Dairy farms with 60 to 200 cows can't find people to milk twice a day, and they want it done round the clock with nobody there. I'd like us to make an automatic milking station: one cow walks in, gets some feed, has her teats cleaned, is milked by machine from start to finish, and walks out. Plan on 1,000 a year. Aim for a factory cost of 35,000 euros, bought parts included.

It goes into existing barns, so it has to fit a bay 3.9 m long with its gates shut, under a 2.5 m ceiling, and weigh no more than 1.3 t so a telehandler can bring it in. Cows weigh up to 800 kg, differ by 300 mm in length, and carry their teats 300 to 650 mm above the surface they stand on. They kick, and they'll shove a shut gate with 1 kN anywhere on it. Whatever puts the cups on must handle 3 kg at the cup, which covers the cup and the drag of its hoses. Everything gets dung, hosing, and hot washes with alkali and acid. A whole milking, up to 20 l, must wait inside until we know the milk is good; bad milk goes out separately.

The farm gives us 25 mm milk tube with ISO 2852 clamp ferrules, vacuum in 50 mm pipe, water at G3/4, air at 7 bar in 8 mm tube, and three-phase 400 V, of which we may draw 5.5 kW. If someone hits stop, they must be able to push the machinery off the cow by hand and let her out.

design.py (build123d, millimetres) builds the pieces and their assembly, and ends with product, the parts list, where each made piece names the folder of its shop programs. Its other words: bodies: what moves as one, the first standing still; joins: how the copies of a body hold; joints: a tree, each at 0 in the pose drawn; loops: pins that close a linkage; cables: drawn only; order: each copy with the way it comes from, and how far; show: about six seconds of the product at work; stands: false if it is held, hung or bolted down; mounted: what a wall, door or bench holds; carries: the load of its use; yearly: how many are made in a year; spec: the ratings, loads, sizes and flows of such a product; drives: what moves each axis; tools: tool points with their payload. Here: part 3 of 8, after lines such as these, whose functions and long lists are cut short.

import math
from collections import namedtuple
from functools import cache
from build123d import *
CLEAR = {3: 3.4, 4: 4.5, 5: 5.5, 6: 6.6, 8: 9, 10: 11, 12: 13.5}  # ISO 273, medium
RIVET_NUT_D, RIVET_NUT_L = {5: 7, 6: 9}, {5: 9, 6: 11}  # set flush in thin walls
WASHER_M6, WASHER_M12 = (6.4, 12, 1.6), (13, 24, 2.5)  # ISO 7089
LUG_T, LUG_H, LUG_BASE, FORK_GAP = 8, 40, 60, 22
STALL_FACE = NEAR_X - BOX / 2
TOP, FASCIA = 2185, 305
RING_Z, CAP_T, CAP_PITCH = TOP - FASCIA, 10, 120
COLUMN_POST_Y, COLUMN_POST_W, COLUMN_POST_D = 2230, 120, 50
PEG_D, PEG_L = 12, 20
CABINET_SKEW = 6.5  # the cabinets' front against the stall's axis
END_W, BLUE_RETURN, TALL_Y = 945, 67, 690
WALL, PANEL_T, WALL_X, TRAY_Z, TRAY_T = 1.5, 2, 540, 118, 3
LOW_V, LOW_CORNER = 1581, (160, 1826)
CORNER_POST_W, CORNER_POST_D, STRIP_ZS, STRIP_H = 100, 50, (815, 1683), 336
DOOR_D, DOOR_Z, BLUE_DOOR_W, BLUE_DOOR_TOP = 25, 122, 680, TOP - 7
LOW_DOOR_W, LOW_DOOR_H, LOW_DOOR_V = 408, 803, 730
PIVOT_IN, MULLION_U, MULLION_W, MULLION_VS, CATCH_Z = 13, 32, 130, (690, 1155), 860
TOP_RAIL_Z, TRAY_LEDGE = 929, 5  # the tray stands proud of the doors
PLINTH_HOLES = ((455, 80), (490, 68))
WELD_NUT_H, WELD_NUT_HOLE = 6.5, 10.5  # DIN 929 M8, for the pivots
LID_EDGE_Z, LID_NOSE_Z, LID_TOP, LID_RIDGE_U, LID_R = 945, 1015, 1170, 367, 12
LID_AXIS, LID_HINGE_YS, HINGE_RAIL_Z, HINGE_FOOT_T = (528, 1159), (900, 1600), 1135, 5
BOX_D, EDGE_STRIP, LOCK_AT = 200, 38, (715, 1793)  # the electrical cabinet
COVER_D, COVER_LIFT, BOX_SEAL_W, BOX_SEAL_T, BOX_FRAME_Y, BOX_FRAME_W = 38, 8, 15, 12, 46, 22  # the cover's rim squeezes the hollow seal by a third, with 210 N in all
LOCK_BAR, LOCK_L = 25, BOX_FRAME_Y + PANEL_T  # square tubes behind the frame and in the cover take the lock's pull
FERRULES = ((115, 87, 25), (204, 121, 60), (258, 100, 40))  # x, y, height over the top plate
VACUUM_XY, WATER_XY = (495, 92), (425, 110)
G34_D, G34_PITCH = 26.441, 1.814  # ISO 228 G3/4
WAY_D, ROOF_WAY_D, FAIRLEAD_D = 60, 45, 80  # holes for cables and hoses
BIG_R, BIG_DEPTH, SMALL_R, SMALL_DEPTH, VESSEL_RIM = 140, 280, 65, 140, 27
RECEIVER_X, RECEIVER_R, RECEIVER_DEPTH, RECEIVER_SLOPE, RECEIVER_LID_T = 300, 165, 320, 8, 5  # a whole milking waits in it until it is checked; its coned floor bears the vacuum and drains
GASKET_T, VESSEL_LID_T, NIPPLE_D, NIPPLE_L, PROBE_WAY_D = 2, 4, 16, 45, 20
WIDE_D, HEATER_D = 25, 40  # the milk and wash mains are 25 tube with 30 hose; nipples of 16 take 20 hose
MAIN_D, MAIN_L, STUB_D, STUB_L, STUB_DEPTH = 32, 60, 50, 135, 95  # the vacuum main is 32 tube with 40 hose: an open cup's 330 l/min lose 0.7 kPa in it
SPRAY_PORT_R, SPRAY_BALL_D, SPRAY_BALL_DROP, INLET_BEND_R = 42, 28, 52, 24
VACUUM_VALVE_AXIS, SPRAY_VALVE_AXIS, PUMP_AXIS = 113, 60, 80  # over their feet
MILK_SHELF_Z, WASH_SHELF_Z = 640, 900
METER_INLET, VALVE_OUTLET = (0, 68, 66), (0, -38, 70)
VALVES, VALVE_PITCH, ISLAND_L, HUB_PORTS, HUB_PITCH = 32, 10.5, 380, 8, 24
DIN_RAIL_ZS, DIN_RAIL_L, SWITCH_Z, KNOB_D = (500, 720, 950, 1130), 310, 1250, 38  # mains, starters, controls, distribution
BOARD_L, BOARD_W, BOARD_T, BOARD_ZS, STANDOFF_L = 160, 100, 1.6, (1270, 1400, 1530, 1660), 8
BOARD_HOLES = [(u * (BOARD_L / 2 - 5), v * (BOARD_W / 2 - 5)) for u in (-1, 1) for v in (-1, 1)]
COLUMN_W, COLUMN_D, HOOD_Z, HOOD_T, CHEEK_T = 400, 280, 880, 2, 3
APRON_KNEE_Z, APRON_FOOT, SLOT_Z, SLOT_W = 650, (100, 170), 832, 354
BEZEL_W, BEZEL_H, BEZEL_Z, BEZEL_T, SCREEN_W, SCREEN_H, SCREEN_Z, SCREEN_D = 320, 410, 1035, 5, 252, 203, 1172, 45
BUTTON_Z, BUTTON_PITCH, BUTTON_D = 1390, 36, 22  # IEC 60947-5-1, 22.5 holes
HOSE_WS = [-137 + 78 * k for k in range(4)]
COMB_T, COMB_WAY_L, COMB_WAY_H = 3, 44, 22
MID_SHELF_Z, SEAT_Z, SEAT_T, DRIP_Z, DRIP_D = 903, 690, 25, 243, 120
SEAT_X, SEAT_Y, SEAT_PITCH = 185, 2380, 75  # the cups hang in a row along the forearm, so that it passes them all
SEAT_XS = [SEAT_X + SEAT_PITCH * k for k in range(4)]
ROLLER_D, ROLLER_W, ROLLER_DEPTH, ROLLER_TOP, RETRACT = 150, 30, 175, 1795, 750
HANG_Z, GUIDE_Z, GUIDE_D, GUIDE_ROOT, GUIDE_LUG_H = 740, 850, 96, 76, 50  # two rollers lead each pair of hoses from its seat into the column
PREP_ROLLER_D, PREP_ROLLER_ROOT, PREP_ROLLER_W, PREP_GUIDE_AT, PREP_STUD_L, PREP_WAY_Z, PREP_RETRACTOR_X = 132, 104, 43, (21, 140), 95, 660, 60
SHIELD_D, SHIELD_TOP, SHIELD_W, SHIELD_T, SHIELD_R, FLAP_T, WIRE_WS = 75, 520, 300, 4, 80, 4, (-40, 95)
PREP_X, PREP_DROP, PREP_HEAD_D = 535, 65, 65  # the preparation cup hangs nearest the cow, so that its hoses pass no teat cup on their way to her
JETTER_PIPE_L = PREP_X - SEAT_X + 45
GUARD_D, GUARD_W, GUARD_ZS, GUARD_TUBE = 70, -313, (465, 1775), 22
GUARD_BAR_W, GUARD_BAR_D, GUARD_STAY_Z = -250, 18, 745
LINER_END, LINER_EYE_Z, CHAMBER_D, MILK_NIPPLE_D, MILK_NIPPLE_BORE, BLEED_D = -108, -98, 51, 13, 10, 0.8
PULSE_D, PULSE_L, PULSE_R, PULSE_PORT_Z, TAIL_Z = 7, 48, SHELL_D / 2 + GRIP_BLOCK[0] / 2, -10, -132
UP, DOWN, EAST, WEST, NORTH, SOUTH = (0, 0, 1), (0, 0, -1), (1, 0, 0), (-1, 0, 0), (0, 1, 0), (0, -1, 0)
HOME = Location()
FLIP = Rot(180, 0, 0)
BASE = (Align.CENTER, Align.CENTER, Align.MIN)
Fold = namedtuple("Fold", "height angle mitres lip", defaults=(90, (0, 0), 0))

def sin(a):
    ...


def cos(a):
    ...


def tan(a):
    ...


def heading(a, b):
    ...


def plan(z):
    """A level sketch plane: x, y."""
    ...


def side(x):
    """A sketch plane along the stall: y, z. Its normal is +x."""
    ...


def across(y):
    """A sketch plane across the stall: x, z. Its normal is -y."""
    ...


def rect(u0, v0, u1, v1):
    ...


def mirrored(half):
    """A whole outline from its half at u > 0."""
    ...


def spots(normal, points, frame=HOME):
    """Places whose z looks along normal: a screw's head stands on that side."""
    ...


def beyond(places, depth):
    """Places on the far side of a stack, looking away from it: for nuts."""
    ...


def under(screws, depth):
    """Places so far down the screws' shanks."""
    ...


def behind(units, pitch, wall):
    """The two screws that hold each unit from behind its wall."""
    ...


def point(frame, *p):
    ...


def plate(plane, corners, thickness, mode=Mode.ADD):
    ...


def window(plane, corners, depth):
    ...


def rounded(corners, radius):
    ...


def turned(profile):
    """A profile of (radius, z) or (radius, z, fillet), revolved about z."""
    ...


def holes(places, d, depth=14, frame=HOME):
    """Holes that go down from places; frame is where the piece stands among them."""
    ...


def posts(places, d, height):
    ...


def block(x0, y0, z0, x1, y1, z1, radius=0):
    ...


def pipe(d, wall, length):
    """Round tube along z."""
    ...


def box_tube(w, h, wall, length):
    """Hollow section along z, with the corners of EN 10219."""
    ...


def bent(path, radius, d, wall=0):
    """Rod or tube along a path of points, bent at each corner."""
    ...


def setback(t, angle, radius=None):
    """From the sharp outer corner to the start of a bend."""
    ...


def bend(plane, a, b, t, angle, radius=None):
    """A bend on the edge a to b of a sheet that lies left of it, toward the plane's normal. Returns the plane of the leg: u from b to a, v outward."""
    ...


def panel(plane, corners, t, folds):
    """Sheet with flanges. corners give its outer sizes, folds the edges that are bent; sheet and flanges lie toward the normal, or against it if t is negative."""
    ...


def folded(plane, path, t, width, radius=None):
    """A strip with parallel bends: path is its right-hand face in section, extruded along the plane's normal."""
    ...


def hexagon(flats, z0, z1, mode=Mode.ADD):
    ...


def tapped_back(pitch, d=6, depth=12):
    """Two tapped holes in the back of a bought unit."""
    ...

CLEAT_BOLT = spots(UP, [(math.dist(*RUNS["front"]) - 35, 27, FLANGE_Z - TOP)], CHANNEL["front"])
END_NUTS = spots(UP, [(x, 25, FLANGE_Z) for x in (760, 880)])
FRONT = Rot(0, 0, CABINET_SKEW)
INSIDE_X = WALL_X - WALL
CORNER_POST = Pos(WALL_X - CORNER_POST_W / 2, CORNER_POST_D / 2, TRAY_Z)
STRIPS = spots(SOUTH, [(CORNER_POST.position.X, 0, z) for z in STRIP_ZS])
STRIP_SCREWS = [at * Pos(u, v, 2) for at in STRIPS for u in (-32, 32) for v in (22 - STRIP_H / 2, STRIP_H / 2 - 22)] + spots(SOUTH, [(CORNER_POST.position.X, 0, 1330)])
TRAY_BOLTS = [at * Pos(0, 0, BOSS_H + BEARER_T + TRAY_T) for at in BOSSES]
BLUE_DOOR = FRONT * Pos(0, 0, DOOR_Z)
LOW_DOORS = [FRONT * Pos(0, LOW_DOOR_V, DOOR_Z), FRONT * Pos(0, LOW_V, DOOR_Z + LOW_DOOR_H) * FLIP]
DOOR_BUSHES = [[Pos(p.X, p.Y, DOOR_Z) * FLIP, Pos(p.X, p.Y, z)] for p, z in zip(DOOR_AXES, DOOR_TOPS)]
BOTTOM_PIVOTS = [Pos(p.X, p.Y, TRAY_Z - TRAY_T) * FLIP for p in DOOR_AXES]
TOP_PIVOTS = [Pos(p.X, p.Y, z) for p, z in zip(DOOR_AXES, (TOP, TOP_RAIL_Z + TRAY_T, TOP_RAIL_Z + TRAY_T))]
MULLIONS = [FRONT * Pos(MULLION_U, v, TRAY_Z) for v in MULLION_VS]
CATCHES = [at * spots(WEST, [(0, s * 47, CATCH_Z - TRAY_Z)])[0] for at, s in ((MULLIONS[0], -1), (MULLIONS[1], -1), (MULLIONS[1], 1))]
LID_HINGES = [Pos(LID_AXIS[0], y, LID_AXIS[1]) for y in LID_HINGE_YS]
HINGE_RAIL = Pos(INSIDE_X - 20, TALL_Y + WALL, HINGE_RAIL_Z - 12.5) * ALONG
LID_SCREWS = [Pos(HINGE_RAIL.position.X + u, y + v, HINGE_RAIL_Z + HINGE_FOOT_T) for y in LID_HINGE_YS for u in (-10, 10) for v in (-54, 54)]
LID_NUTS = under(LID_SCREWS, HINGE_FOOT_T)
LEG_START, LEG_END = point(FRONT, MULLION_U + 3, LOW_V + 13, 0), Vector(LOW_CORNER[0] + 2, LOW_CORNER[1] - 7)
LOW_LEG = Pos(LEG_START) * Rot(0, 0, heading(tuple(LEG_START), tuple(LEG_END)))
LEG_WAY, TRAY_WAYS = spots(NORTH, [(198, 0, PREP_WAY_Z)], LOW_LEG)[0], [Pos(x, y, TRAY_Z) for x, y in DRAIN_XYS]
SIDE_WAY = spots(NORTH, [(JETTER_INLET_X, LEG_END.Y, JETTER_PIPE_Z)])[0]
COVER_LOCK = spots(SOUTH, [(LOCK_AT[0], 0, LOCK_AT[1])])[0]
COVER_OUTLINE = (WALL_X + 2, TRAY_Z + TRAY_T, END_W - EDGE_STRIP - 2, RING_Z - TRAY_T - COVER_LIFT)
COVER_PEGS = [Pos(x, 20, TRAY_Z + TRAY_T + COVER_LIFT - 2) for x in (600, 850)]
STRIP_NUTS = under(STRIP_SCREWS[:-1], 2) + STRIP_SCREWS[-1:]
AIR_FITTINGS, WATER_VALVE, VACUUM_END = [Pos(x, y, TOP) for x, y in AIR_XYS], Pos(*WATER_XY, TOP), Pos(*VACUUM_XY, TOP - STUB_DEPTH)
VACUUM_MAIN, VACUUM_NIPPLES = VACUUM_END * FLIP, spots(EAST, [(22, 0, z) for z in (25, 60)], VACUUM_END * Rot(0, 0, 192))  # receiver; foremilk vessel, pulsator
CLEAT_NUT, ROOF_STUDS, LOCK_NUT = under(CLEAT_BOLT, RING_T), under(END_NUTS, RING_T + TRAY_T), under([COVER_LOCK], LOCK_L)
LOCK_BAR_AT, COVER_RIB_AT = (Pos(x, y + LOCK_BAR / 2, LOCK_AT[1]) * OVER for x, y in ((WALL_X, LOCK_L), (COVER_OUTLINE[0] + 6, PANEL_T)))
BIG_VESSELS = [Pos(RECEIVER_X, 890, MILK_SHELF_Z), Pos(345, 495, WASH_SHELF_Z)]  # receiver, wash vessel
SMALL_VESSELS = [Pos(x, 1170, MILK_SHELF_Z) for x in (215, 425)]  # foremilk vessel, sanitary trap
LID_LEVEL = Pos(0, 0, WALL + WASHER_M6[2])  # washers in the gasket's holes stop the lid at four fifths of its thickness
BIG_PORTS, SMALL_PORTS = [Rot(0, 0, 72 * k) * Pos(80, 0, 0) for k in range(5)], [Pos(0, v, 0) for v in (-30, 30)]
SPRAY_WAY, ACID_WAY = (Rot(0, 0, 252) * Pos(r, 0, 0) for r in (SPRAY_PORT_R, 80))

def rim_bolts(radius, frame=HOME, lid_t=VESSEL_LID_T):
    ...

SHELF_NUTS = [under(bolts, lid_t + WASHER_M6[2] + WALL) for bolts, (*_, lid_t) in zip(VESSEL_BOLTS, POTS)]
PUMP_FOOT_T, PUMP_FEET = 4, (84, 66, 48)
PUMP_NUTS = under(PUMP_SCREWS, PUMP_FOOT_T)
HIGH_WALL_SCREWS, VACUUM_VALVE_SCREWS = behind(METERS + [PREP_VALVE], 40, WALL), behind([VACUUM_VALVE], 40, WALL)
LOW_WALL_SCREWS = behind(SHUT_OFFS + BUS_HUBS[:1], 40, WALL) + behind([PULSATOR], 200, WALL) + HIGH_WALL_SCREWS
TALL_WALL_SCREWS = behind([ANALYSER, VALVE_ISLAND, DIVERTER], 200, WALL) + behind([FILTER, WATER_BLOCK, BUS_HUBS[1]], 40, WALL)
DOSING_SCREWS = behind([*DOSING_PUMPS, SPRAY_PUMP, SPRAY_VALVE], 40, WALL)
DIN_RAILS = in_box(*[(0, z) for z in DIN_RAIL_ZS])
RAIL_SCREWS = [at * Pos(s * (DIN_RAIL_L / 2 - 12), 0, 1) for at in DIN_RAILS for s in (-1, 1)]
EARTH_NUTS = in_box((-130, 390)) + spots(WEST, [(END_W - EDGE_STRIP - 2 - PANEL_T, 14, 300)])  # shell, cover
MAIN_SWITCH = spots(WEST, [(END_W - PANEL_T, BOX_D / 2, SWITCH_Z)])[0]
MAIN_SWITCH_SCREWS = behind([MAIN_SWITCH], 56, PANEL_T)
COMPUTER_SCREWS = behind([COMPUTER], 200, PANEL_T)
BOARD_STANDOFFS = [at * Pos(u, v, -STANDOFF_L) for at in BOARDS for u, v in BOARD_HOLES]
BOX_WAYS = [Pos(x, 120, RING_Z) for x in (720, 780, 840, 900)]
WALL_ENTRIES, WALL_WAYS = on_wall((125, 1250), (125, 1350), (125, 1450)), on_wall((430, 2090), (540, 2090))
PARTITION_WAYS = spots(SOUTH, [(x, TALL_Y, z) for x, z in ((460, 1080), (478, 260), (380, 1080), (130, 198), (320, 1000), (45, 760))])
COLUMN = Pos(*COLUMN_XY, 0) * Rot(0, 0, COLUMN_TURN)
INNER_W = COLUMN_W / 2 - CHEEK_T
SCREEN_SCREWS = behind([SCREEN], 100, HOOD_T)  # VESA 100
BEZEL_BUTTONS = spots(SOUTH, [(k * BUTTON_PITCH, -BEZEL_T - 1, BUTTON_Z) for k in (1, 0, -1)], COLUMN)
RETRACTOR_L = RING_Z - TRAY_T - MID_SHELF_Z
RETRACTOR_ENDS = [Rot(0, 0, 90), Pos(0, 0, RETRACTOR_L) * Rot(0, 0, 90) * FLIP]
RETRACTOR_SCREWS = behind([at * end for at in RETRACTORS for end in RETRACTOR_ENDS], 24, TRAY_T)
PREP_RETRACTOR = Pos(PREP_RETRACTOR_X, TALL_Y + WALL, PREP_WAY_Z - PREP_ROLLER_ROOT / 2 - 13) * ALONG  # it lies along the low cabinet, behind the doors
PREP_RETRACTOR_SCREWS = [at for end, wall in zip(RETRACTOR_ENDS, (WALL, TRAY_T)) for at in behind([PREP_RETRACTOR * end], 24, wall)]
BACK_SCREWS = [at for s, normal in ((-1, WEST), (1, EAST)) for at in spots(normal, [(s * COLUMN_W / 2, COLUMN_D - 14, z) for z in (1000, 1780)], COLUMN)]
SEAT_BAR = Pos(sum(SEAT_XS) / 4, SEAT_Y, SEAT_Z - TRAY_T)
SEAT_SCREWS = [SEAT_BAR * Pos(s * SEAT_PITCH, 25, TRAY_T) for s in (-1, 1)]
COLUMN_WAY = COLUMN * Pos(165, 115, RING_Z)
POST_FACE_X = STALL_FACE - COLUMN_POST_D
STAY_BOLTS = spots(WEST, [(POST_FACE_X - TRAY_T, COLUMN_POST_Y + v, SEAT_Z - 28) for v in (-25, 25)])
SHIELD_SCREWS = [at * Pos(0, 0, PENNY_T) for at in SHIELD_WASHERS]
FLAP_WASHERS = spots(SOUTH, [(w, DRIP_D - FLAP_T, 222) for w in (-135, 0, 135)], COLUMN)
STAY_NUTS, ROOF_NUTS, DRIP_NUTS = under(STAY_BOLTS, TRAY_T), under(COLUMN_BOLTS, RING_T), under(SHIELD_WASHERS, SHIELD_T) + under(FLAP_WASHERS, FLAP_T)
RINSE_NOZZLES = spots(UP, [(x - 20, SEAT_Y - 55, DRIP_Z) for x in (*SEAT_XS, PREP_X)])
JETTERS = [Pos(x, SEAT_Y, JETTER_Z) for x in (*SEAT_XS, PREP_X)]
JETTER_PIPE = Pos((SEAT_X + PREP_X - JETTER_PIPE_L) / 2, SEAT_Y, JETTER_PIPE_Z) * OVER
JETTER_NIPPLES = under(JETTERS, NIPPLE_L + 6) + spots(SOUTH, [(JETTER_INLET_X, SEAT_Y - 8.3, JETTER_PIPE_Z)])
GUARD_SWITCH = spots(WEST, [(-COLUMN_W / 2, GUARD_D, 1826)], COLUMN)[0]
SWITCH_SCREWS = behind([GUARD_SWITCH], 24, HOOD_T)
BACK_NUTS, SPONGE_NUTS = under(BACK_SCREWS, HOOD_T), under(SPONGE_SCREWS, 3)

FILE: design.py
def make_valve_block():
    with BuildPart() as p:
        block(-85, -50, 0, 85, 50, 80, 4)
        for u in (-54, 0, 54):
            block(u - 22, -35, 80, u + 22, 35, 128, 4)
        posts(spots(NORTH, [(u, -72, 104) for u in (-54, 0, 54)]), 38, 144)
        tapped_back(130)
    return p.part


# Cabinets

def front(u, v):
    return tuple(point(FRONT, u, v, 0))[:2]


def make_base_tray():
    with BuildPart() as p:
        panel(plan(TRAY_Z), [(-TRAY_LEDGE / cos(CABINET_SKEW), 0), (WALL_X, 0), (WALL_X, LOW_CORNER[1]), LOW_CORNER, front(-TRAY_LEDGE, LOW_V)], -TRAY_T, {0: Fold(68, 90, (0.6, 0)), 2: 36, 3: 36, 4: Fold(42, 90, (1, 0))})
        holes(spots(SOUTH, [(x, 0, z) for x, z in PLINTH_HOLES]), CLEAR[6])
        holes(TRAY_BOLTS, CLEAR[8])
        holes(PUMP_NUTS, RIVET_NUT_D[6])
        holes(BOTTOM_PIVOTS, WELD_NUT_HOLE)
        holes(TRAY_WAYS, WAY_D)
    return p.part


def make_corner_post():
    with BuildPart() as p:
        box_tube(CORNER_POST_W, CORNER_POST_D, 2, RING_Z - TRAY_Z)
        holes(STRIP_NUTS, RIVET_NUT_D[5], frame=CORNER_POST)
    return p.part


def make_strip_plate():
    with BuildPart() as p:
        plate(plan(0), rounded(rect(-46, -STRIP_H / 2, 46, STRIP_H / 2), 10), 2)
        holes(STRIP_SCREWS[:4], CLEAR[5], frame=STRIPS[0])
    return p.part


def make_end_panel():
    with BuildPart() as p:
        panel(across(0), rect(BLUE_RETURN + 3, TRAY_Z, WALL_X - CORNER_POST_W, RING_Z), -PANEL_T, {0: DOOR_D, 1: DOOR_D, 3: DOOR_D})
    return p.part


def make_tall_wall():
    with BuildPart() as p:
        plate(side(INSIDE_X), rect(CORNER_POST_D - 0.85, TRAY_Z, TALL_Y + WALL, TOP - TRAY_T), WALL)
        holes(TALL_WALL_SCREWS, CLEAR[6])
        holes(WALL_ENTRIES + WALL_WAYS, WAY_D)
    return p.part


def make_partition():
    with BuildPart() as p:
        plate(across(TALL_Y + WALL), rect(front(MULLION_U + 3, MULLION_VS[0])[0], TRAY_Z, INSIDE_X, TOP - TRAY_T), WALL)
        holes(PARTITION_WAYS, WAY_D)
        holes(DOSING_SCREWS, CLEAR[6])
        holes(PREP_RETRACTOR_SCREWS[:2], CLEAR[5])
    return p.part


def make_top_plate():
    with BuildPart() as p:
        plate(plan(TOP - TRAY_T), [(1, 2), (BLUE_RETURN - 2, 2), (BLUE_RETURN - 2, 42), (WALL_X, 42), (WALL_X, TALL_Y + WALL), front(1, (TALL_Y + WALL) / cos(CABINET_SKEW))], TRAY_T)
        holes(TOP_PIVOTS[:1], WELD_NUT_HOLE)
        holes([Pos(x, y, TOP) for x, y, _ in FERRULES], 25.2)
        holes([Pos(*VACUUM_XY, TOP)], STUB_D + 0.2)
        holes([WATER_VALVE], 20.5)
        holes(AIR_FITTINGS, 12.5)
    return p.part


def make_fascia_cleat():
    bolt = CLEAT_BOLT[0].position
    with BuildPart() as p:
        plate(plan(RING_Z - 4), [(bolt.X - 20, TALL_Y + WALL), (bolt.X + 70, TALL_Y + WALL), (bolt.X + 18, bolt.Y + 18, 6), (bolt.X - 20, bolt.Y + 18, 6)], 4)
        holes(CLEAT_NUT, RIVET_NUT_D[6])
    return p.part


def make_low_wall():
    with BuildPart() as p:
        plate(side(INSIDE_X), rect(TALL_Y + WALL, TRAY_Z, LOW_CORNER[1] - 7, LID_AXIS[1] - 9), WALL)
        holes(LOW_WALL_SCREWS + VACUUM_VALVE_SCREWS, CLEAR[6])
    return p.part

def make_hinge_rail():
    """Takes the lid's moment from the hinges to the cabinet's ends"""
    with BuildPart() as p:
        box_tube(40, 25, 2, LEG_END.Y - TALL_Y - 2 * WALL)
        holes(LID_NUTS, RIVET_NUT_D[5], frame=HINGE_RAIL)
    return p.part


def make_low_side():
    """Its slanted leg faces the column, and takes the hoses through a window and a fairlead."""
    top, length = LID_TOP - 10, (LEG_END - LEG_START).length
    with BuildPart() as p:
        panel(across(LEG_END.Y), rect(LEG_END.X, TRAY_Z, INSIDE_X, top), WALL, {3: Fold(length, LOW_LEG.orientation.Z, ((top - LID_NOSE_Z - 8) / length, 0))})
        window(Plane(LOW_LEG * across(1).location), rounded(rect(60, 740, 300, 860), 15), 4)
        holes([LEG_WAY], FAIRLEAD_D)
        holes([SIDE_WAY], WAY_D)
    return p.part


def make_fairlead():
    r = FAIRLEAD_D / 2
    with BuildPart() as p:
        turned([(r - 7, 8, 5), (r + 6, 8, 3), (r + 6, 0), (r - 0.1, 0), (r - 0.1, -WALL - 0.1), (r + 0.5, -WALL - 0.1), (r - 1, -8), (r - 4, -8, 2)])  # its barb snaps behind the wall
    return p.part


def make_retractor_stay():
    """Holds the far end of the preparation cup's retractor off the slanted leg"""
    end = point(PREP_RETRACTOR, 0, 0, RETRACTOR_L)
    foot = [tuple(point(LOW_LEG, s, -WALL - TRAY_T, 0))[:2] for s in (300, 335)]
    with BuildPart() as p:
        folded(plan(end.Z - 22), [(end.X - 14, end.Y), (foot[0][0], end.Y), *foot], TRAY_T, 44)
        holes(PREP_RETRACTOR_SCREWS[2:], CLEAR[5])
    return p.part


def make_mullion():
    with BuildPart() as p:
        plate(side(0), rect(-MULLION_W / 2, 0, MULLION_W / 2, TOP_RAIL_Z - TRAY_Z), 3)
        holes(CATCHES[1:], RIVET_NUT_D[6], frame=MULLIONS[1])
    return p.part


def make_top_rail():
    """An angle over the low doors, under the lid's edge, with its flange upward at the back."""
    with BuildPart() as p:
        panel(plan(TOP_RAIL_Z), rect(2, TALL_Y / cos(CABINET_SKEW) + 2, 60, LOW_V + 3), TRAY_T, {1: 30})
        holes(TOP_PIVOTS[1:], WELD_NUT_HOLE, frame=FRONT)
    return p.part


def make_blue_door():
    with BuildPart() as p:
        panel(side(0), rect(0, 0, BLUE_DOOR_W, BLUE_DOOR_TOP - DOOR_Z), PANEL_T, {0: DOOR_D + 2, 1: DOOR_D, 2: DOOR_D + 2, 3: Fold(BLUE_RETURN - 3, 90 - CABINET_SKEW)})
        holes(DOOR_BUSHES[0], 10, frame=BLUE_DOOR)
    return p.part


def make_low_door():
    with BuildPart() as p:
        panel(side(0), rect(0, 0, LOW_DOOR_W, LOW_DOOR_H), PANEL_T, {k: DOOR_D for k in range(4)})
        holes(DOOR_BUSHES[1], 10, frame=LOW_DOORS[0])
    return p.part


def make_door_bush():
    with BuildPart() as p:
        turned([(3.05, 3.3), (8, 3.3), (8, 0), (5, 0), (5, -6), (3.05, -6)])
    return p.part


def make_weld_nut():
    """Its pilot centres it in the hole."""
    with BuildPart() as p:
        hexagon(14, 0, WELD_NUT_H)
        posts([FLIP], WELD_NUT_HOLE - 0.15, 0.9)
        Hole(4)
    return p.part


def make_pivot_screw():
    with BuildPart() as p:
        turned([(0, 0), (4, 0), (4, -9), (2.98, -9), (2.98, -21), (2.2, -22), (0, -22)])
        hexagon(13, 0, 5)
    return p.part


def make_door_catch():
    with BuildPart() as p:
        turned([(0, -6), (3, -6), (3, 0), (8, 0), (8, MULLION_U - PANEL_T - 10), (12.5, MULLION_U - PANEL_T - 10), (12.5, MULLION_U - PANEL_T), (0, MULLION_U - PANEL_T)])
    return p.part


def make_lid():
    slope = heading((0, LID_NOSE_Z), (LID_RIDGE_U, LID_TOP))
    face = Plane((0, 0, LID_NOSE_Z), x_dir=NORTH, z_dir=(sin(slope), 0, -cos(slope)))
    low, high = setback(WALL, 90 - slope, LID_R), LID_RIDGE_U / cos(slope) - setback(WALL, slope, LID_R)
    corner, near, far = (point(FRONT.inverse(), *xy, 0) for xy in (LOW_CORNER, (LID_AXIS[0] + 4, TALL_Y + 5), (LID_AXIS[0] + 4, LOW_CORNER[1])))
    right = [(TALL_Y + 5 - u * sin(CABINET_SKEW)) / cos(CABINET_SKEW) for u in (0, LID_RIDGE_U)]
    ridge_u = LID_RIDGE_U + setback(WALL, slope, LID_R)
    with BuildPart() as p:
        plate(face, [(right[0], low), (LOW_V, low), (corner.Y, high), (right[1], high)], WALL)
        lip = bend(face, (right[0], low), (LOW_V, low), WALL, 90 - slope, LID_R)
        plate(lip, rect(0, 0, LOW_V - right[0], LID_NOSE_Z - LID_EDGE_Z - low), WALL)
        top = bend(face, (corner.Y, high), (right[1], high), WALL, slope, LID_R)
        plate(top, [(0, 0), (corner.Y - right[1], 0), (far.Y - right[1], far.X - ridge_u), (near.Y - right[1], near.X - ridge_u)], WALL)
    return p.part


def make_hinge_base():
    reach, foot = INSIDE_X - LID_AXIS[0], HINGE_RAIL_Z - LID_AXIS[1]
    with BuildPart() as p:
        for y in (-40, 20):
            plate(across(y + 20), [(reach, -12), (reach, foot + 1), (-16, foot + 1), (-7, -7), (-7, 7, 6.9), (7, 7, 6.9)], 20)
        block(reach - 40, -64, foot, reach, 64, foot + HINGE_FOOT_T, 4)
        posts(spots(NORTH, [(0, -40, 0)]), 6, 80)
        holes(LID_SCREWS[:4], CLEAR[5], frame=LID_HINGES[0])
    return p.part


def make_hinge_leaf():
    top = LID_TOP - WALL - LID_AXIS[1]
    with BuildPart() as p:
        plate(across(19.8), [(-7, top), (-7, -7, 6.9), (7, -7, 6.9), (7, 2), (2, top)], 39.6)
        block(-150, -45, top - 5, -12, 45, top, 5)
        block(-13, -19.8, top - 5, -6, 19.8, top)
        holes(spots(NORTH, [(0, 20, 0)]), 6, 40)
    return p.part


def make_ferrule():
    """Clamp ferrule ISO 2852, 25 tube with 50.5 flange."""
    with BuildPart() as p:
        turned([(11.3, 0), (25.25, 0), (25.25, -2.85), (12.5, -7.5), (12.5, -80), (11.3, -80)])
    return p.part


def make_vacuum_stub():
    with BuildPart() as p:
        pipe(STUB_D, 1.5, STUB_L)
        holes(under(VACUUM_NIPPLES, -6), NIPPLE_D + 0.2, 10, VACUUM_END)
    return p.part


def make_vacuum_cap():
    with BuildPart() as p:
        posts([FLIP], STUB_D, TRAY_T)
        holes([HOME], MAIN_D + 0.2)
    return p.part


def make_water_valve():
    with BuildPart() as p:
        turned([(0, -25), (10, -25), (10, 0), (19, 0), (19, 30), (14, 32), (14, 50), (17, 50), (17, 72), (0, 72)])
        hexagon(40, 32, 48)
        holes([Pos(0, 0, 72)], 12, 97)
        holes([Pos(0, 0, 72)], G34_D, 16)
    return p.part


def make_air_fitting():
    with BuildPart() as p:
        turned([(0, -12), (6, -12), (6, 6), (7, 6), (7, 24), (0, 24)])
        hexagon(17, 0, 6)
        holes([Pos(0, 0, 24)], 8, 36)
    return p.part


# Milk and wash system

def vessel(r, depth, outlet, slope=0):
    hole, floor = outlet / 2 + 0.1, WALL - depth
    turned([(hole, floor - WALL / cos(slope)), (r + WALL, floor - WALL / cos(slope) + (r + WALL - hole) * tan(slope), r / 3 + WALL), (r + WALL, 0, 4), (r + VESSEL_RIM, 0),
            (r + VESSEL_RIM, WALL), (r, WALL, 4 + WALL), (r, floor + (r - hole) * tan(slope), r / 3), (hole, floor)])
    holes(rim_bolts(r), CLEAR[6], 8)


def vessel_lid(r, *ways, t=VESSEL_LID_T):
    """ways are (places, hole)."""
    posts([HOME], 2 * (r + VESSEL_RIM), t)
    holes(rim_bolts(r, lid_t=t), CLEAR[6], frame=LID_LEVEL)
    for places, d in ways:
        holes(under(places, -t), d)


def vessel_gasket(r):
    pipe(2 * (r + VESSEL_RIM), VESSEL_RIM - 5, GASKET_T)
    holes(rim_bolts(r), WASHER_M6[1] + 0.4, frame=Pos(0, 0, WALL))


def make_receiver():
    with BuildPart() as p:
        vessel(RECEIVER_R, RECEIVER_DEPTH, WIDE_D, RECEIVER_SLOPE)
    return p.part


def make_wash_vessel():
    with BuildPart() as p:
        vessel(BIG_R, BIG_DEPTH, WIDE_D)
    return p.part


def make_receiver_lid():
    with BuildPart() as p:
        vessel_lid(RECEIVER_R, (BIG_PORTS[:4] + [SPRAY_WAY], NIPPLE_D + 0.2), (BIG_PORTS[4:], MAIN_D + 0.2), ([HOME], PROBE_WAY_D), t=RECEIVER_LID_T)
    return p.part


def make_wash_lid():
    with BuildPart() as p:
        vessel_lid(BIG_R, (BIG_PORTS[::3], NIPPLE_D + 0.2), ([BIG_PORTS[1]], HEATER_D + 0.5), ([BIG_PORTS[2]], WIDE_D + 0.2), ([BIG_PORTS[4], ACID_WAY], PULSE_D + 0.2), ([HOME], PROBE_WAY_D))
    return p.part


def make_wash_heater():
    with BuildPart() as p:
        turned([(0, 70), (30, 70, 5), (30, 12), (HEATER_D / 2, 12), (HEATER_D / 2, -16), (15, -16), (15, 35 - BIG_DEPTH, 10), (0, 35 - BIG_DEPTH)])
        hexagon(55, 0, 12)
    return p.part


def make_float_cage(size):
    """Rising liquid lifts the ball against the cone, and shuts the vacuum off."""
    r, bore, seat, length = size.ball / 2 + 2, size.tube / 2 - 0.4, size.tube / 2 - 1.5, size.length
    with BuildPart() as p:
        turned([(bore, 15), (bore + 4.4, 15), (bore + 4.4, 0), (r + 2, -12), (r + 2, -length), (0, -length), (0, 2 - length), (r, 2 - length), (r, -14), (seat, -2), (seat, 0), (bore, 0)])
        holes([Rot(0, 0, 90 * k) * at for k in range(4) for at in spots(EAST, [(r + 2, 0, z) for z in (-28, 18 - length)])], size.window, 6)
    return p.part


def make_float_ball(size):
    with BuildPart() as p:
        Sphere(size.ball / 2)
    return p.part


def make_spray_ball():
    """Its jets wet the lid's underside, the gasket and the upper wall."""
    r, centre = SPRAY_BALL_D / 2, Pos(0, 0, -SPRAY_BALL_DROP)
    with BuildPart() as p:
        posts([FLIP], NIPPLE_D, SPRAY_BALL_DROP)
        with Locations(centre):
            Sphere(r)
            Sphere(r - 1, mode=Mode.SUBTRACT)
        holes([HOME], NIPPLE_D - 3, SPRAY_BALL_DROP)
        holes([centre * Rot(0, 0, 60 * k + tilt) * Rot(0, tilt, 0) * Pos(0, 0, r) for tilt in (50, 80, 120) for k in range(6)], 1.3, 2)
    return p.part


def make_inlet_bend():
    """Throws the preparation cup's water along the wall, so that the air leaves without spray."""
    leg = INLET_BEND_R + 2
    with BuildPart() as p:
        bent([(0, 0, 0), (0, 0, -leg), (leg, 0, -leg)], INLET_BEND_R, NIPPLE_D, 1.5)
    return p.part


def make_receiver_gasket():
    with BuildPart() as p:
        vessel_gasket(RECEIVER_R)
    return p.part


def make_wash_gasket():
    with BuildPart() as p:
        vessel_gasket(BIG_R)
    return p.part


def make_trap():
    with BuildPart() as p:
        vessel(SMALL_R, SMALL_DEPTH, NIPPLE_D)
    return p.part


def make_trap_lid():
    with BuildPart() as p:
        vessel_lid(SMALL_R, (SMALL_PORTS, MAIN_D + 0.2))
    return p.part


def make_foremilk_lid():
    with BuildPart() as p:
        vessel_lid(SMALL_R, (SMALL_PORTS, NIPPLE_D + 0.2))
    return p.part


def make_trap_gasket():
    with BuildPart() as p:
        vessel_gasket(SMALL_R)
    return p.part


def make_nipple():
    with BuildPart() as p:
        pipe(NIPPLE_D, 1.5, NIPPLE_L)
    return p.part


def make_wide_nipple():
    with BuildPart() as p:
        pipe(WIDE_D, 1.5, NIPPLE_L)
    return p.part


def make_main_nipple():
    with BuildPart() as p:
        pipe(MAIN_D, 1.5, MAIN_L)
    return p.part


def make_milk_shelf():
    with BuildPart() as p:
        panel(plan(MILK_SHELF_Z), rect(100, TALL_Y + WALL, INSIDE_X, 1290), -TRAY_T, {2: 40, 3: 40})
        holes(BIG_VESSELS[:1], 2 * RECEIVER_R + 13)
        holes(SMALL_VESSELS, 2 * SMALL_R + 13)
        holes(SHELF_NUTS[0] + SHELF_NUTS[2] + SHELF_NUTS[3], RIVET_NUT_D[6])
    return p.part


def make_wash_shelf():
    with BuildPart() as p:
        panel(plan(WASH_SHELF_Z), rect(155, 305, INSIDE_X, TALL_Y), -TRAY_T, {0: 40, 3: 40})
        holes(BIG_VESSELS[1:], 2 * BIG_R + 13)
        holes(SHELF_NUTS[1], RIVET_NUT_D[6])
    return p.part


def make_milk_meter():
    with BuildPart() as p:
        block(-45, -45, 0, 45, 45, 55, 8)
        plate(plan(8), [(-25, 45), (25, 45), (20, 90, 14), (-20, 90, 14)], 38)
        posts([Pos(*METER_INLET) * FLIP], MILK_NIPPLE_D, 24)
        posts(spots(SOUTH, [(0, -45, 28)]), NIPPLE_D, 28)
        posts(spots(SOUTH, [(-30, -45, 28)]), 12, 16)
        window(plan(54), rounded(rect(-38, -8, 38, 25), 2), 1)
        tapped_back(40)
    return p.part


def make_shut_off_valve():
    with BuildPart() as p:
        block(-30, -48, 0, 30, 25, 45, 6)
        posts([Pos(0, 0, 45)], 54, 30)
        posts(spots(NORTH, [(0, 20, 28)]), NIPPLE_D, 30)
        posts([Pos(*VALVE_OUTLET) * FLIP], NIPPLE_D, 30)
        tapped_back(40)
    return p.part


def make_bus_hub():
    with BuildPart() as p:
        block(-110, -25, 0, 110, 25, 28, 6)
        with Locations((0, 0, 28)), GridLocations(HUB_PITCH, 0, HUB_PORTS, 1):
            Cylinder(7, 8, align=BASE)
        tapped_back(40)
    return p.part


def pump_foot(half):
    block(-20, -half - 11, 0, 20, half + 11, PUMP_FOOT_T, 6)
    holes([Pos(0, s * half, PUMP_FOOT_T) for s in (-1, 1)], CLEAR[6])


def make_pulsator():
    with BuildPart() as p:
        block(-130, -35, 0, 130, 35, 40, 5)
        posts([Pos(u, 0, 40) for u in (-90, -30, 30, 90)], 36, 40)
        tapped_back(200)
    return p.part


def make_milk_pump():
    with BuildPart() as p:
        block(-80, -60, 0, 80, 60, 20, 6)
        posts(spots(EAST, [(-90, 0, 85)]), 140, 250)
        posts(spots(WEST, [(-90, 0, 90)]), 160, 55)
        posts(spots(WEST, [(-145, 0, 90)]), WIDE_D, 35)
        posts([Pos(-118, 55, 120)], WIDE_D, 75)
        posts(spots(WEST, [(-145, 0, 28)]), 32, 40)  # drain valve
        posts(spots(WEST, [(-185, 0, 20)]), 10, 18)
        pump_foot(PUMP_FEET[0])
    return p.part


def make_wash_pump():
    with BuildPart() as p:
        block(-75, -45, 0, 75, 45, 30, 6)
        posts(spots(EAST, [(-60, 0, PUMP_AXIS)]), 110, 120)
        posts(spots(WEST, [(-60, 0, PUMP_AXIS)]), WIDE_D, 25)
        posts(spots(EAST, [(60, 0, PUMP_AXIS)]) + [Pos(40, 0, PUMP_AXIS + 50)], NIPPLE_D, 25)  # to the jetters, and to the spray ball
        pump_foot(PUMP_FEET[1])
    return p.part


def make_wash_valve():
    """Keeps the water in the wash vessel while it heats: an idle diaphragm pump would let it through."""
    with BuildPart() as p:
        block(-20, -25, 0, 20, 25, PUMP_AXIS + 25, 6)
        posts(spots(EAST, [(-55, 0, PUMP_AXIS)]), WIDE_D, 110)
        posts([Pos(0, 0, PUMP_AXIS + 25)], 30, 30)
        posts([Pos(0, 0, PUMP_AXIS + 55)], 64, 70)
        pump_foot(PUMP_FEET[2])
    return p.part


def make_spray_valve():
    """Two seats with a bleed between them keep the wash from the milk."""
    with BuildPart() as p:
        block(-30, -35, 0, 30, 35, SPRAY_VALVE_AXIS + 25, 6)
        posts([Pos(0, 0, SPRAY_VALVE_AXIS + 25)], 58, 70)
        posts(spots(NORTH, [(0, -65, SPRAY_VALVE_AXIS)]), NIPPLE_D, 130)
        posts(spots(WEST, [(-30, 0, SPRAY_VALVE_AXIS)]), PULSE_D, 18)
        tapped_back(40)
    return p.part


def make_vacuum_valve():
    with BuildPart() as p:
        block(-30, -30, 0, 30, 30, VACUUM_VALVE_AXIS - 35, 6)
        posts([Pos(0, 0, VACUUM_VALVE_AXIS - 35)], 60, 75)
        posts([Pos(0, 0, VACUUM_VALVE_AXIS + 40)], 76, 70)
        posts([at for normal in (SOUTH, EAST) for at in spots(normal, [(0, 0, VACUUM_VALVE_AXIS)])], MAIN_D, 70)
        tapped_back(40)
    return p.part


def make_water_block():
    with BuildPart() as p:
        block(-68, -20, 0, 68, 20, 40, 4)
        posts([Pos(34 * k - 51, 0, 40) for k in range(4)], 30, 40)
        tapped_back(40)
    return p.part


def make_level_probe(depth):
    r = PROBE_WAY_D / 2 - 1.7
    with BuildPart() as p:
        turned([(0, 45), (12, 45, 3), (12, 2.5), (r, 2.5), (r, -10), (4, -16), (4, 40 - depth, 3), (0, 40 - depth)])
    return p.part


def make_drain_valve():
    """Vacuum holds its lips shut; they open when the vessel is vented."""
    r = NIPPLE_D / 2
    with BuildPart() as p:
        turned([(r - 0.4, -25), (r + 3, -25), (r + 3, 5), (r, 10), (r, 30), (r - 1.5, 30), (r - 1.5, 22), (0.5, 22), (r - 1.5, 0), (r - 0.4, 0)])
    return p.part


def make_analyser():
    with BuildPart() as p:
        block(-170, -200, 0, 170, 200, 220, 15)
        block(-120, -150, 220, 120, 20, 235, 8)  # cartridge drawer
        tapped_back(200)
    return p.part


def make_valve_island():
    with BuildPart() as p:
        block(-ISLAND_L / 2, -40, 0, ISLAND_L / 2, 40, 30, 3)
        with Locations((0, 0, 30)), GridLocations(VALVE_PITCH, 0, VALVES, 1):
            Box(VALVE_PITCH - 1, 70, 35, align=BASE)
        tapped_back(200)
    return p.part


def make_diverter():
    """Three actuators: bleed, waste line and tank line. The milk comes in at the end, both lines leave upward, and the bleed drains all three."""
    with BuildPart() as p:
        block(-120, -30, 0, 120, 30, 85, 8)
        posts([Pos(u, 0, 85) for u in (-75, 0, 75)], 58, 100)
        posts(spots(WEST, [(-120, 0, 60)]) + spots(NORTH, [(u, 30, 60) for u in (0, 75)]), WIDE_D, 35)
        posts(spots(SOUTH, [(0, -30, 60)]), NIPPLE_D, 30)
        tapped_back(200)
    return p.part


def make_milk_filter():
    with BuildPart() as p:
        block(-30, -20, 0, 30, 20, 30, 4)
        posts(spots(NORTH, [(0, -230, 60)]), 76, 460)
        posts(spots(NORTH, [(0, -265, 60)]), 25, 530)
        tapped_back(40)
    return p.part


def make_dosing_pump():
    with BuildPart() as p:
        block(-45, -50, 0, 45, 50, 70, 8)
        posts([Pos(0, 0, 70)], 70, 25)
        tapped_back(40)
    return p.part


def make_spray_pump():
    with BuildPart() as p:
        block(-45, -40, 0, 45, 40, 70, 8)
        posts(spots(NORTH, [(0, 40, 38)]), 52, 85)
        tapped_back(40)
    return p.part


# Electrical cabinet

def make_box_shell():
    with BuildPart() as p:
        folded(plan(TRAY_Z), [(END_W - EDGE_STRIP, 0), (END_W, 0), (END_W, BOX_D), (WALL_X, BOX_D)], PANEL_T, RING_Z - TRAY_Z)
        holes(RAIL_SCREWS + COMPUTER_SCREWS, CLEAR[6])
        holes(beyond(BOARD_STANDOFFS, 0), 4.2)
        holes(MAIN_SWITCH_SCREWS, CLEAR[5])
        holes([MAIN_SWITCH], KNOB_D + 2)
        holes(EARTH_NUTS[:1], 6)
    return p.part


def box_plate():
    plate(plan(0), [(WALL_X, PANEL_T), (END_W - PANEL_T, PANEL_T, 3), (END_W - PANEL_T, BOX_D - PANEL_T, 3), (WALL_X, BOX_D - PANEL_T)], TRAY_T)


def make_box_floor():
    with BuildPart() as p:
        box_plate()
        holes(COVER_PEGS, PEG_D + 0.2, frame=Pos(0, 0, TRAY_Z))
    return p.part


def make_box_roof():
    with BuildPart() as p:
        box_plate()
        holes(END_NUTS, 6, frame=Pos(0, 0, RING_Z - TRAY_T))
        holes(BOX_WAYS, ROOF_WAY_D, frame=Pos(0, 0, RING_Z - TRAY_T))
    return p.part


def make_box_frame():
    """Welded all round into the cabinet's mouth."""
    (x0, z0, x1, z1), w = COVER_OUTLINE, BOX_FRAME_W
    with BuildPart() as p:
        plate(across(BOX_FRAME_Y + PANEL_T), rect(WALL_X, TRAY_Z + TRAY_T, END_W - PANEL_T, RING_Z - TRAY_T), PANEL_T)
        window(across(BOX_FRAME_Y + PANEL_T), rounded(rect(x0 + w, z0 + w, x1 - w, z1 - w), 8), PANEL_T)
    return p.part


def make_lock_bar():
    with BuildPart() as p:
        box_tube(LOCK_BAR, LOCK_BAR, 2, END_W - PANEL_T - WALL_X)
        holes(LOCK_NUT, RIVET_NUT_D[6], frame=LOCK_BAR_AT)
    return p.part


def make_cover_rib():
    with BuildPart() as p:
        box_tube(LOCK_BAR, LOCK_BAR, 2, COVER_OUTLINE[2] - COVER_OUTLINE[0] - 12)
        holes([COVER_LOCK], 10.5, LOCK_L, COVER_RIB_AT)
    return p.part


def make_box_seal():
    """Its hollow is not drawn"""
    (x0, z0, x1, z1), w = COVER_OUTLINE, BOX_SEAL_W
    with BuildPart() as p:
        plate(across(BOX_FRAME_Y), rect(x0 - 2, z0, x1 + 5, z1 + 5), BOX_SEAL_T)
        window(across(BOX_FRAME_Y), rect(x0 - 2 + w, z0 + w, x1 + 5 - w, z1 + 5 - w), BOX_SEAL_T)
    return p.part


def make_cover_lock():
    """It draws the cover onto the seal until its shoulder meets the bar."""
    with BuildPart() as p:
        turned([(0, 6), (8, 6), (11, 3), (11, 0), (5, 0), (5, -LOCK_L), (3, -LOCK_L), (3, -LOCK_L - 10), (0, -LOCK_L - 10)])
        window(plan(1), rect(-4, -4, 4, 4), 5)
    return p.part


def make_cable_entry(hole, lanes):
    """Closed but for its membranes: each cable pierces its own, which then seals and grips it."""
    r, (count, radius) = hole / 2, lanes
    with BuildPart() as p:
        turned([(0, 2.5), (r + 4, 2.5, 1), (r + 4, 0), (r + 0.4, 0), (r + 0.4, -5), (r - 0.5, -7), (0, -7)])
        holes([Rot(0, 0, 360 / count * k) * Pos(radius, 0, -7) * FLIP for k in range(count)], 11, 8.5)
    return p.part


def make_box_cover():
    """It stands on two pegs, and lifts off them when the lock is undone. Its corner seams are welded shut; the beads are not drawn"""
    with BuildPart() as p:
        panel(across(0), rect(*COVER_OUTLINE), -PANEL_T, {k: COVER_D for k in range(4)})
        holes([COVER_LOCK], 10.5)
        holes(COVER_PEGS, PEG_D + 0.4)
        holes(EARTH_NUTS[1:], 6)
    return p.part


def make_din_rail():
    """Top-hat rail EN 60715, 35 x 7.5."""
    with BuildPart() as p:
        plate(side(-DIN_RAIL_L / 2), mirrored([(13.5, 0), (13.5, 6.5), (17.5, 6.5), (17.5, 7.5), (12.5, 7.5), (12.5, 1)]), DIN_RAIL_L)
        holes(RAIL_SCREWS[:2], CLEAR[6], frame=DIN_RAILS[0])
    return p.part


def make_stud():
    with BuildPart() as p:
        turned([(0, 0), (3, 0), (3, 11.5), (2.5, 12), (0, 12)])
    return p.part


@cache
def make_rail_unit(width, height, depth):
    """A device with its claws round the rail."""
    with BuildPart() as p:
        plate(side(-width / 2), mirrored([(17.5, 7.5), (17.5, 6.5), (16.75, 6.5), (16.75, 4), (18.2, 2), (19.3, 2), (19.3, 20), (21, 20), (21, 3), (height / 2, 3), (height / 2, 0.7 * depth), (22.5, 0.7 * depth), (22.5, depth)]), width)
    return p.part


def make_main_switch():
    with BuildPart() as p:
        block(-35, -35, 0, 35, 35, 60, 5)
        posts([FLIP], KNOB_D, 8)
        block(-5, 2 - KNOB_D / 2, -26, 5, KNOB_D / 2 - 2, -8, 3)  # handle
        tapped_back(56, 5, 10)
    return p.part


def make_computer():
    with BuildPart() as p:
        block(-120, -80, 0, 120, 80, 50, 5)
        with Locations((0, 0, 50)), GridLocations(20, 0, 11, 1):
            Box(4, 150, 18, align=BASE)
        tapped_back(200)
    return p.part


def make_io_board():
    with BuildPart() as p:
        plate(plan(0), rect(-BOARD_L / 2, -BOARD_W / 2, BOARD_L / 2, BOARD_W / 2), BOARD_T)
        holes([Pos(u, v, BOARD_T) for u, v in BOARD_HOLES], 3.2)
    return p.part


# Column

def make_column_hood():
    half = COLUMN_W / 2
    with BuildPart() as p:
        folded(plan(HOOD_Z), [(-half, COLUMN_D), (-half, 0), (half, 0), (half, COLUMN_D)], HOOD_T, RING_Z - HOOD_Z)
        window(across(3), rounded(rect(-SCREEN_W / 2 - 6, SCREEN_Z - SCREEN_H / 2 - 6, SCREEN_W / 2 + 6, SCREEN_Z + SCREEN_H / 2 + 6), 3), 4)
        holes(BEZEL_BUTTONS, BUTTON_D + 0.5, frame=COLUMN)
        holes(BACK_SCREWS + SWITCH_SCREWS, CLEAR[5], frame=COLUMN)
        holes([GUARD_SWITCH], 8, frame=COLUMN)
        holes(spots(WEST, [(-half, GUARD_D, GUARD_ZS[1])]), GUARD_TUBE + 0.2)
    return p.part


def make_column_cheek():
    foot_d, foot_z = APRON_FOOT
    with BuildPart() as p:
        plate(side(0), [(HOOD_T, HOOD_Z), (HOOD_T, APRON_KNEE_Z + 1), (foot_d + HOOD_T + 0.05, foot_z), (135, 135, 25), (190, 230), (190, 590, 40), (COLUMN_D, 670, 20), (COLUMN_D, HOOD_Z)], CHEEK_T)
        holes(spots(WEST, [(0, GUARD_D, GUARD_ZS[0])]), GUARD_TUBE + 0.2)
    return p.part


def make_column_apron():
    foot_d, foot_z = APRON_FOOT
    slope = Plane((0, 0, APRON_KNEE_Z), x_dir=EAST, z_dir=(0, foot_z - APRON_KNEE_Z, -foot_d)).offset(-4)
    with BuildPart() as p:
        folded(side(-COLUMN_W / 2), [(0, HOOD_Z - 1), (0, APRON_KNEE_Z), APRON_FOOT], HOOD_T, COLUMN_W)
        window(across(3), [(-SLOT_W / 2, HOOD_Z + 5), (-SLOT_W / 2, SLOT_Z, 3), (SLOT_W / 2, SLOT_Z, 3), (SLOT_W / 2, HOOD_Z + 5)], 4)
        window(slope, mirrored([(105, -56, 25), (172, -160, 25), (172, -520)]), 6)
    return p.part


def shelf_plate():
    plate(plan(-TRAY_T), [(-INNER_W - 1, HOOD_T, 3), (INNER_W + 1, HOOD_T, 3), (INNER_W + 1, COLUMN_D), (-INNER_W - 1, COLUMN_D)], TRAY_T)


def make_mid_shelf():
    with BuildPart() as p:
        shelf_plate()
        holes(RETRACTOR_SCREWS, CLEAR[5], frame=COLUMN * Pos(0, 0, MID_SHELF_Z))
        for w in HOSE_WS:
            window(plan(-TRAY_T), rounded(rect(w - 17, 85, w + 17, COLUMN_D - 15), 10), TRAY_T)
    return p.part


def make_column_roof():
    with BuildPart() as p:
        shelf_plate()
        holes(RETRACTOR_SCREWS, CLEAR[5], frame=COLUMN * Pos(0, 0, RING_Z))
        holes(ROOF_NUTS, RIVET_NUT_D[6], frame=COLUMN * Pos(0, 0, RING_Z))
        holes([COLUMN_WAY], ROOF_WAY_D, frame=COLUMN * Pos(0, 0, RING_Z))
    return p.part


def make_column_back():
    half = COLUMN_W / 2 - HOOD_T
    with BuildPart() as p:
        panel(across(COLUMN_D), rect(-half, MID_SHELF_Z + 1, half, RING_Z - TRAY_T - 1), HOOD_T, {1: 24, 3: 24})
        holes(BACK_NUTS, RIVET_NUT_D[5], frame=COLUMN)
    return p.part


def make_screen_bracket():
    half = COLUMN_W / 2 - HOOD_T
    with BuildPart() as p:
        panel(across(SCREEN_D), rect(-half, SCREEN_Z - 62, half, SCREEN_Z + 62), -HOOD_T, {0: 22, 2: 22})
        holes(SCREEN_SCREWS, CLEAR[4], frame=COLUMN)
    return p.part


def make_screen():
    with BuildPart() as p:
        block(0.3 - SCREEN_W / 2, 0.3 - SCREEN_H / 2, 0, SCREEN_W / 2 - 0.3, SCREEN_H / 2 - 0.3, SCREEN_D + BEZEL_T - 1, 3)  # it comes out through the bezel
        tapped_back(100, 4, 10)
    return p.part


def make_bezel():
    with BuildPart() as p:
        plate(across(0), [(-BEZEL_W / 2, BEZEL_Z, 28), (BEZEL_W / 2, BEZEL_Z, 28), (BEZEL_W / 2, BEZEL_Z + BEZEL_H, 12), (-BEZEL_W / 2, BEZEL_Z + BEZEL_H, 12)], BEZEL_T)
        window(across(0), rounded(rect(-SCREEN_W / 2, SCREEN_Z - SCREEN_H / 2, SCREEN_W / 2, SCREEN_Z + SCREEN_H / 2), 3), BEZEL_T)
        holes(BEZEL_BUTTONS, BUTTON_D + 0.5, frame=COLUMN)
    return p.part

def make_button_plate():
    with BuildPart() as p:
        with BuildSketch():
            SlotCenterToCenter(2 * BUTTON_PITCH, 48)
            with GridLocations(BUTTON_PITCH, 0, 3, 1):
                Circle((BUTTON_D + 0.5) / 2, mode=Mode.SUBTRACT)
        extrude(amount=1)
    return p.part


def button_body(head):
    turned([(0, -34), (10, -34), (10, -18), (BUTTON_D / 2, -18), (BUTTON_D / 2, 0), (14.5, 0), *head])


@cache
def make_push_button():
    with BuildPart() as p:
        button_body([(14.5, 6, 2), (11, 6), (11, 7), (0, 7)])
    return p.part


def make_blanking_plug():
    with BuildPart() as p:
        turned([(0, -18), (BUTTON_D / 2, -18), (BUTTON_D / 2, 0), (14.5, 0), (14.5, 3, 2), (0, 3)])
    return p.part


def make_stop_button():
    with BuildPart() as p:
        button_body([(14.5, 8), (11, 8), (11, 18), (19, 18), (19, 32, 8), (0, 32)])
    return p.part


def make_retractor():
    """Rodless cylinder; the ends of its slot stop the carriage."""
    top = ROLLER_TOP - MID_SHELF_Z
    with BuildPart() as p:
        block(-14, -20, 0, 14, 20, RETRACTOR_L, 3)
        window(side(-14), rect(-8, top - RETRACT - 50, 8, top + 50), 14)
        window(side(-7), rect(-12, top - RETRACT - 50, 12, top + 50), 7)
        holes(behind(RETRACTOR_ENDS, 24, 0), 5, 12)
    return p.part


def make_carriage():
    with BuildPart() as p:
        plate(plan(-50), [(-25, -18), (-14.1, -18), (-14.1, -7.9), (-6.9, -7.9), (-6.9, -11.9), (-0.1, -11.9), (-0.1, 11.9), (-6.9, 11.9), (-6.9, 7.9), (-14.1, 7.9), (-14.1, 18), (-25, 18)], 100)
        holes(spots(WEST, [(-25, 0, 0)]), 8, 16)
    return p.part


def make_roller_pin(width):
    """Shoulder screw 10 with a hexagon head: an open spanner reaches it between the rollers."""
    with BuildPart() as p:
        turned([(0, -13), (4, -13), (4, 0), (4.98, 0), (4.98, width + 2), (0, width + 2)])
        hexagon(14, width + 2, width + 8)
    return p.part


def roller(d, root, width, rim):
    r = d / 2
    turned([(5.05, 0), (r, 0), (r, rim), (root / 2, rim), (root / 2, width - rim), (r, width - rim), (r, width), (5.05, width)])


def make_hose_roller():
    with BuildPart() as p:
        roller(ROLLER_D, ROLLER_D - 30, ROLLER_W, 2)
    return p.part


def make_guide_roller():
    with BuildPart() as p:
        roller(GUIDE_D, GUIDE_ROOT, ROLLER_W, 2)
    return p.part


def make_prep_roller():
    with BuildPart() as p:
        roller(PREP_ROLLER_D, PREP_ROLLER_ROOT, PREP_ROLLER_W, 3)
    return p.part


def make_guide_lug():
    with BuildPart() as p:
        plate(across(LUG_T / 2), [(-58, -GUIDE_LUG_H), (-16, -GUIDE_LUG_H), (24, 2, 12), (-6, 22, 12)], LUG_T)
        holes(spots(NORTH, [(0, LUG_T / 2, 0)]), 8)
    return p.part


def make_prep_stud():
    with BuildPart() as p:
        turned([(0, 0), (12, 0), (12, PREP_STUD_L - 1), (11, PREP_STUD_L), (4, PREP_STUD_L), (4, PREP_STUD_L - 16), (0, PREP_STUD_L - 16)])
    return p.part


def make_hose_comb():
    with BuildPart() as p:
        plate(across(0), rect(-INNER_W, -24, INNER_W, 20), COMB_T)
        with BuildSketch(across(0)):
            with Locations(*[(w, 0) for w in HOSE_WS]):
                SlotOverall(COMB_WAY_L, COMB_WAY_H)
        extrude(amount=COMB_T, mode=Mode.SUBTRACT)
    return p.part


def make_comb_grommet():
    """Collar, sleeve, and the way for a pair of hoses."""
    with BuildPart() as p:
        for more, low, high, mode in ((5, 0, 2, Mode.ADD), (0.8, -5, 0, Mode.ADD), (-3, -5, 2, Mode.SUBTRACT)):
            with BuildSketch(plan(low)):
                SlotOverall(COMB_WAY_L + more, COMB_WAY_H + more)
            extrude(amount=high - low, mode=mode)
    return p.part


def in_column(x, y):
    return tuple(point(COLUMN.inverse(), x, y, 0))[:2]


def make_seat_shelf():
    """Bears the cups' seats, and stays the column against its post."""
    near, far, clear, edge = COLUMN_POST_Y - 45, COLUMN_POST_Y + 45, COLUMN_POST_Y + COLUMN_POST_W / 2 + 4, SEAT_Y + 50
    rear = [(POST_FACE_X - 35, near), (POST_FACE_X, near), (POST_FACE_X, far), (POST_FACE_X - 35, far), (POST_FACE_X - 35, clear), (STALL_FACE, clear), (STALL_FACE, edge), (SEAT_X - 60, edge)]
    with BuildPart() as p:
        panel(plan(SEAT_Z), [(-INNER_W, 40), (INNER_W, 40), (INNER_W, COLUMN_D), *[in_column(*xy) for xy in rear], (-INNER_W, COLUMN_D)], -TRAY_T, {4: 45})
        for x in SEAT_XS:  # wider than the seats' holes, so the hoses touch only acetal
            window(plan(SEAT_Z - TRAY_T), rounded([in_column(*xy) for xy in rect(x - 19, SEAT_Y - 19, x + 19, SEAT_Y + 39)], 18), TRAY_T)
        holes(SEAT_SCREWS + STAY_BOLTS, CLEAR[6], frame=COLUMN)
    return p.part


def make_seat_bar():
    """The milk hose draws its cup into the cone; the pulse hose, in its own hole, turns the block toward the gripper."""
    with BuildPart() as p:
        block(-1.5 * SEAT_PITCH - 27, -26, -SEAT_T, 1.5 * SEAT_PITCH + 27, 44, 0)
        with Locations(Plane.XY.offset(-SEAT_T).location * FLIP), GridLocations(SEAT_PITCH, 0, 4, 1):
            CounterSinkHole(17, 22, counter_sink_angle=90)
        with Locations(Plane.XY.offset(-SEAT_T).location * Pos(0, PULSE_R, 0) * FLIP), GridLocations(SEAT_PITCH, 0, 4, 1):
            CounterSinkHole(6, 10, counter_sink_angle=90)
        holes(SEAT_SCREWS, 6, SEAT_T + TRAY_T, SEAT_BAR)
    return p.part


def make_drip_tray():
    rear = [(SEAT_XS[-1] + 20, SEAT_Y - 72), (PREP_X + 35, SEAT_Y - 72), (PREP_X + 35, SEAT_Y + 35), (SEAT_X - 60, SEAT_Y + 35)]
    with BuildPart() as p:
        panel(plan(DRIP_Z), [(-INNER_W, DRIP_D), (INNER_W, DRIP_D), (INNER_W, 190), *[in_column(*xy) for xy in rear], (-INNER_W, 190)], -TRAY_T, {0: 40})
        holes(DRIP_NUTS, RIVET_NUT_D[6], frame=COLUMN)
        holes(RINSE_NOZZLES, CLEAR[6], frame=COLUMN)
        holes(JETTERS, NIPPLE_D + 0.2, 60, COLUMN)
    return p.part


def make_jetter(head, high, jet_d):
    """The funnel leads a cup's head onto its floor, where the vacuum holds it tight."""
    r, stem, jet = head / 2, NIPPLE_D / 2 - 0.3, jet_d / 2
    with BuildPart() as p:
        turned([(stem, -36), (12, -36), (12, -8), (r + 4, -8, 3), (r + 4, high - 20), (r + 7, high), (r + 5.5, high), (r + 0.3, high - 18), (r + 0.2, 0), (jet, 0), (jet, -6), (stem, -6)])
    return p.part


def make_jetter_pipe():
    with BuildPart() as p:
        pipe(WIDE_D, 1.5, JETTER_PIPE_L)
        holes(under(JETTER_NIPPLES, -6), NIPPLE_D + 0.2, 12, JETTER_PIPE)
    return p.part


def make_jetter_cap():
    with BuildPart() as p:
        posts([HOME], WIDE_D, WALL)
    return p.part


def make_splash_shield():
    with BuildPart() as p:
        folded(side(-SHIELD_W / 2), [(SHIELD_D, SHIELD_TOP), (SHIELD_D, DRIP_Z), (210, DRIP_Z)], SHIELD_T, SHIELD_W, SHIELD_R)
        window(across(SHIELD_D + 6), [(-160, 380), (-70, 425, 25), (-70, 530), (-160, 530)], 8)
        holes(SHIELD_SCREWS, CLEAR[6], frame=COLUMN)
    return p.part


def make_splash_flap():
    with BuildPart() as p:
        plate(across(DRIP_D), rounded(rect(-SHIELD_W / 2 - 5, APRON_FOOT[1], SHIELD_W / 2 + 5, DRIP_Z - 3), 5), FLAP_T)
        holes(FLAP_WASHERS, 7.7, frame=COLUMN)  # grips the sleeves
    return p.part


WIRE_PATH = [(0, SHIELD_D - 3.2, SEAT_Z - TRAY_T), (0, SHIELD_D - 3.2, 290), (0, SHIELD_D + 38.8, 248)]
GUARD_PATH = [(w, GUARD_D, z) for w, z in zip((-INNER_W, GUARD_W, GUARD_W, -INNER_W), sorted(GUARD_ZS * 2))]
WIRE_R, GUARD_R = 80, 50


def make_shield_wire():
    with BuildPart() as p:
        bent(WIRE_PATH, WIRE_R, 6)
    return p.part


def make_guard_loop():
    with BuildPart() as p:
        bent(GUARD_PATH, GUARD_R, GUARD_TUBE, 1.5)
    return p.part


def make_guard_bar():
    with BuildPart() as p:
        pipe(GUARD_BAR_D, 1.5, GUARD_ZS[1] - GUARD_ZS[0] - GUARD_TUBE)
    return p.part
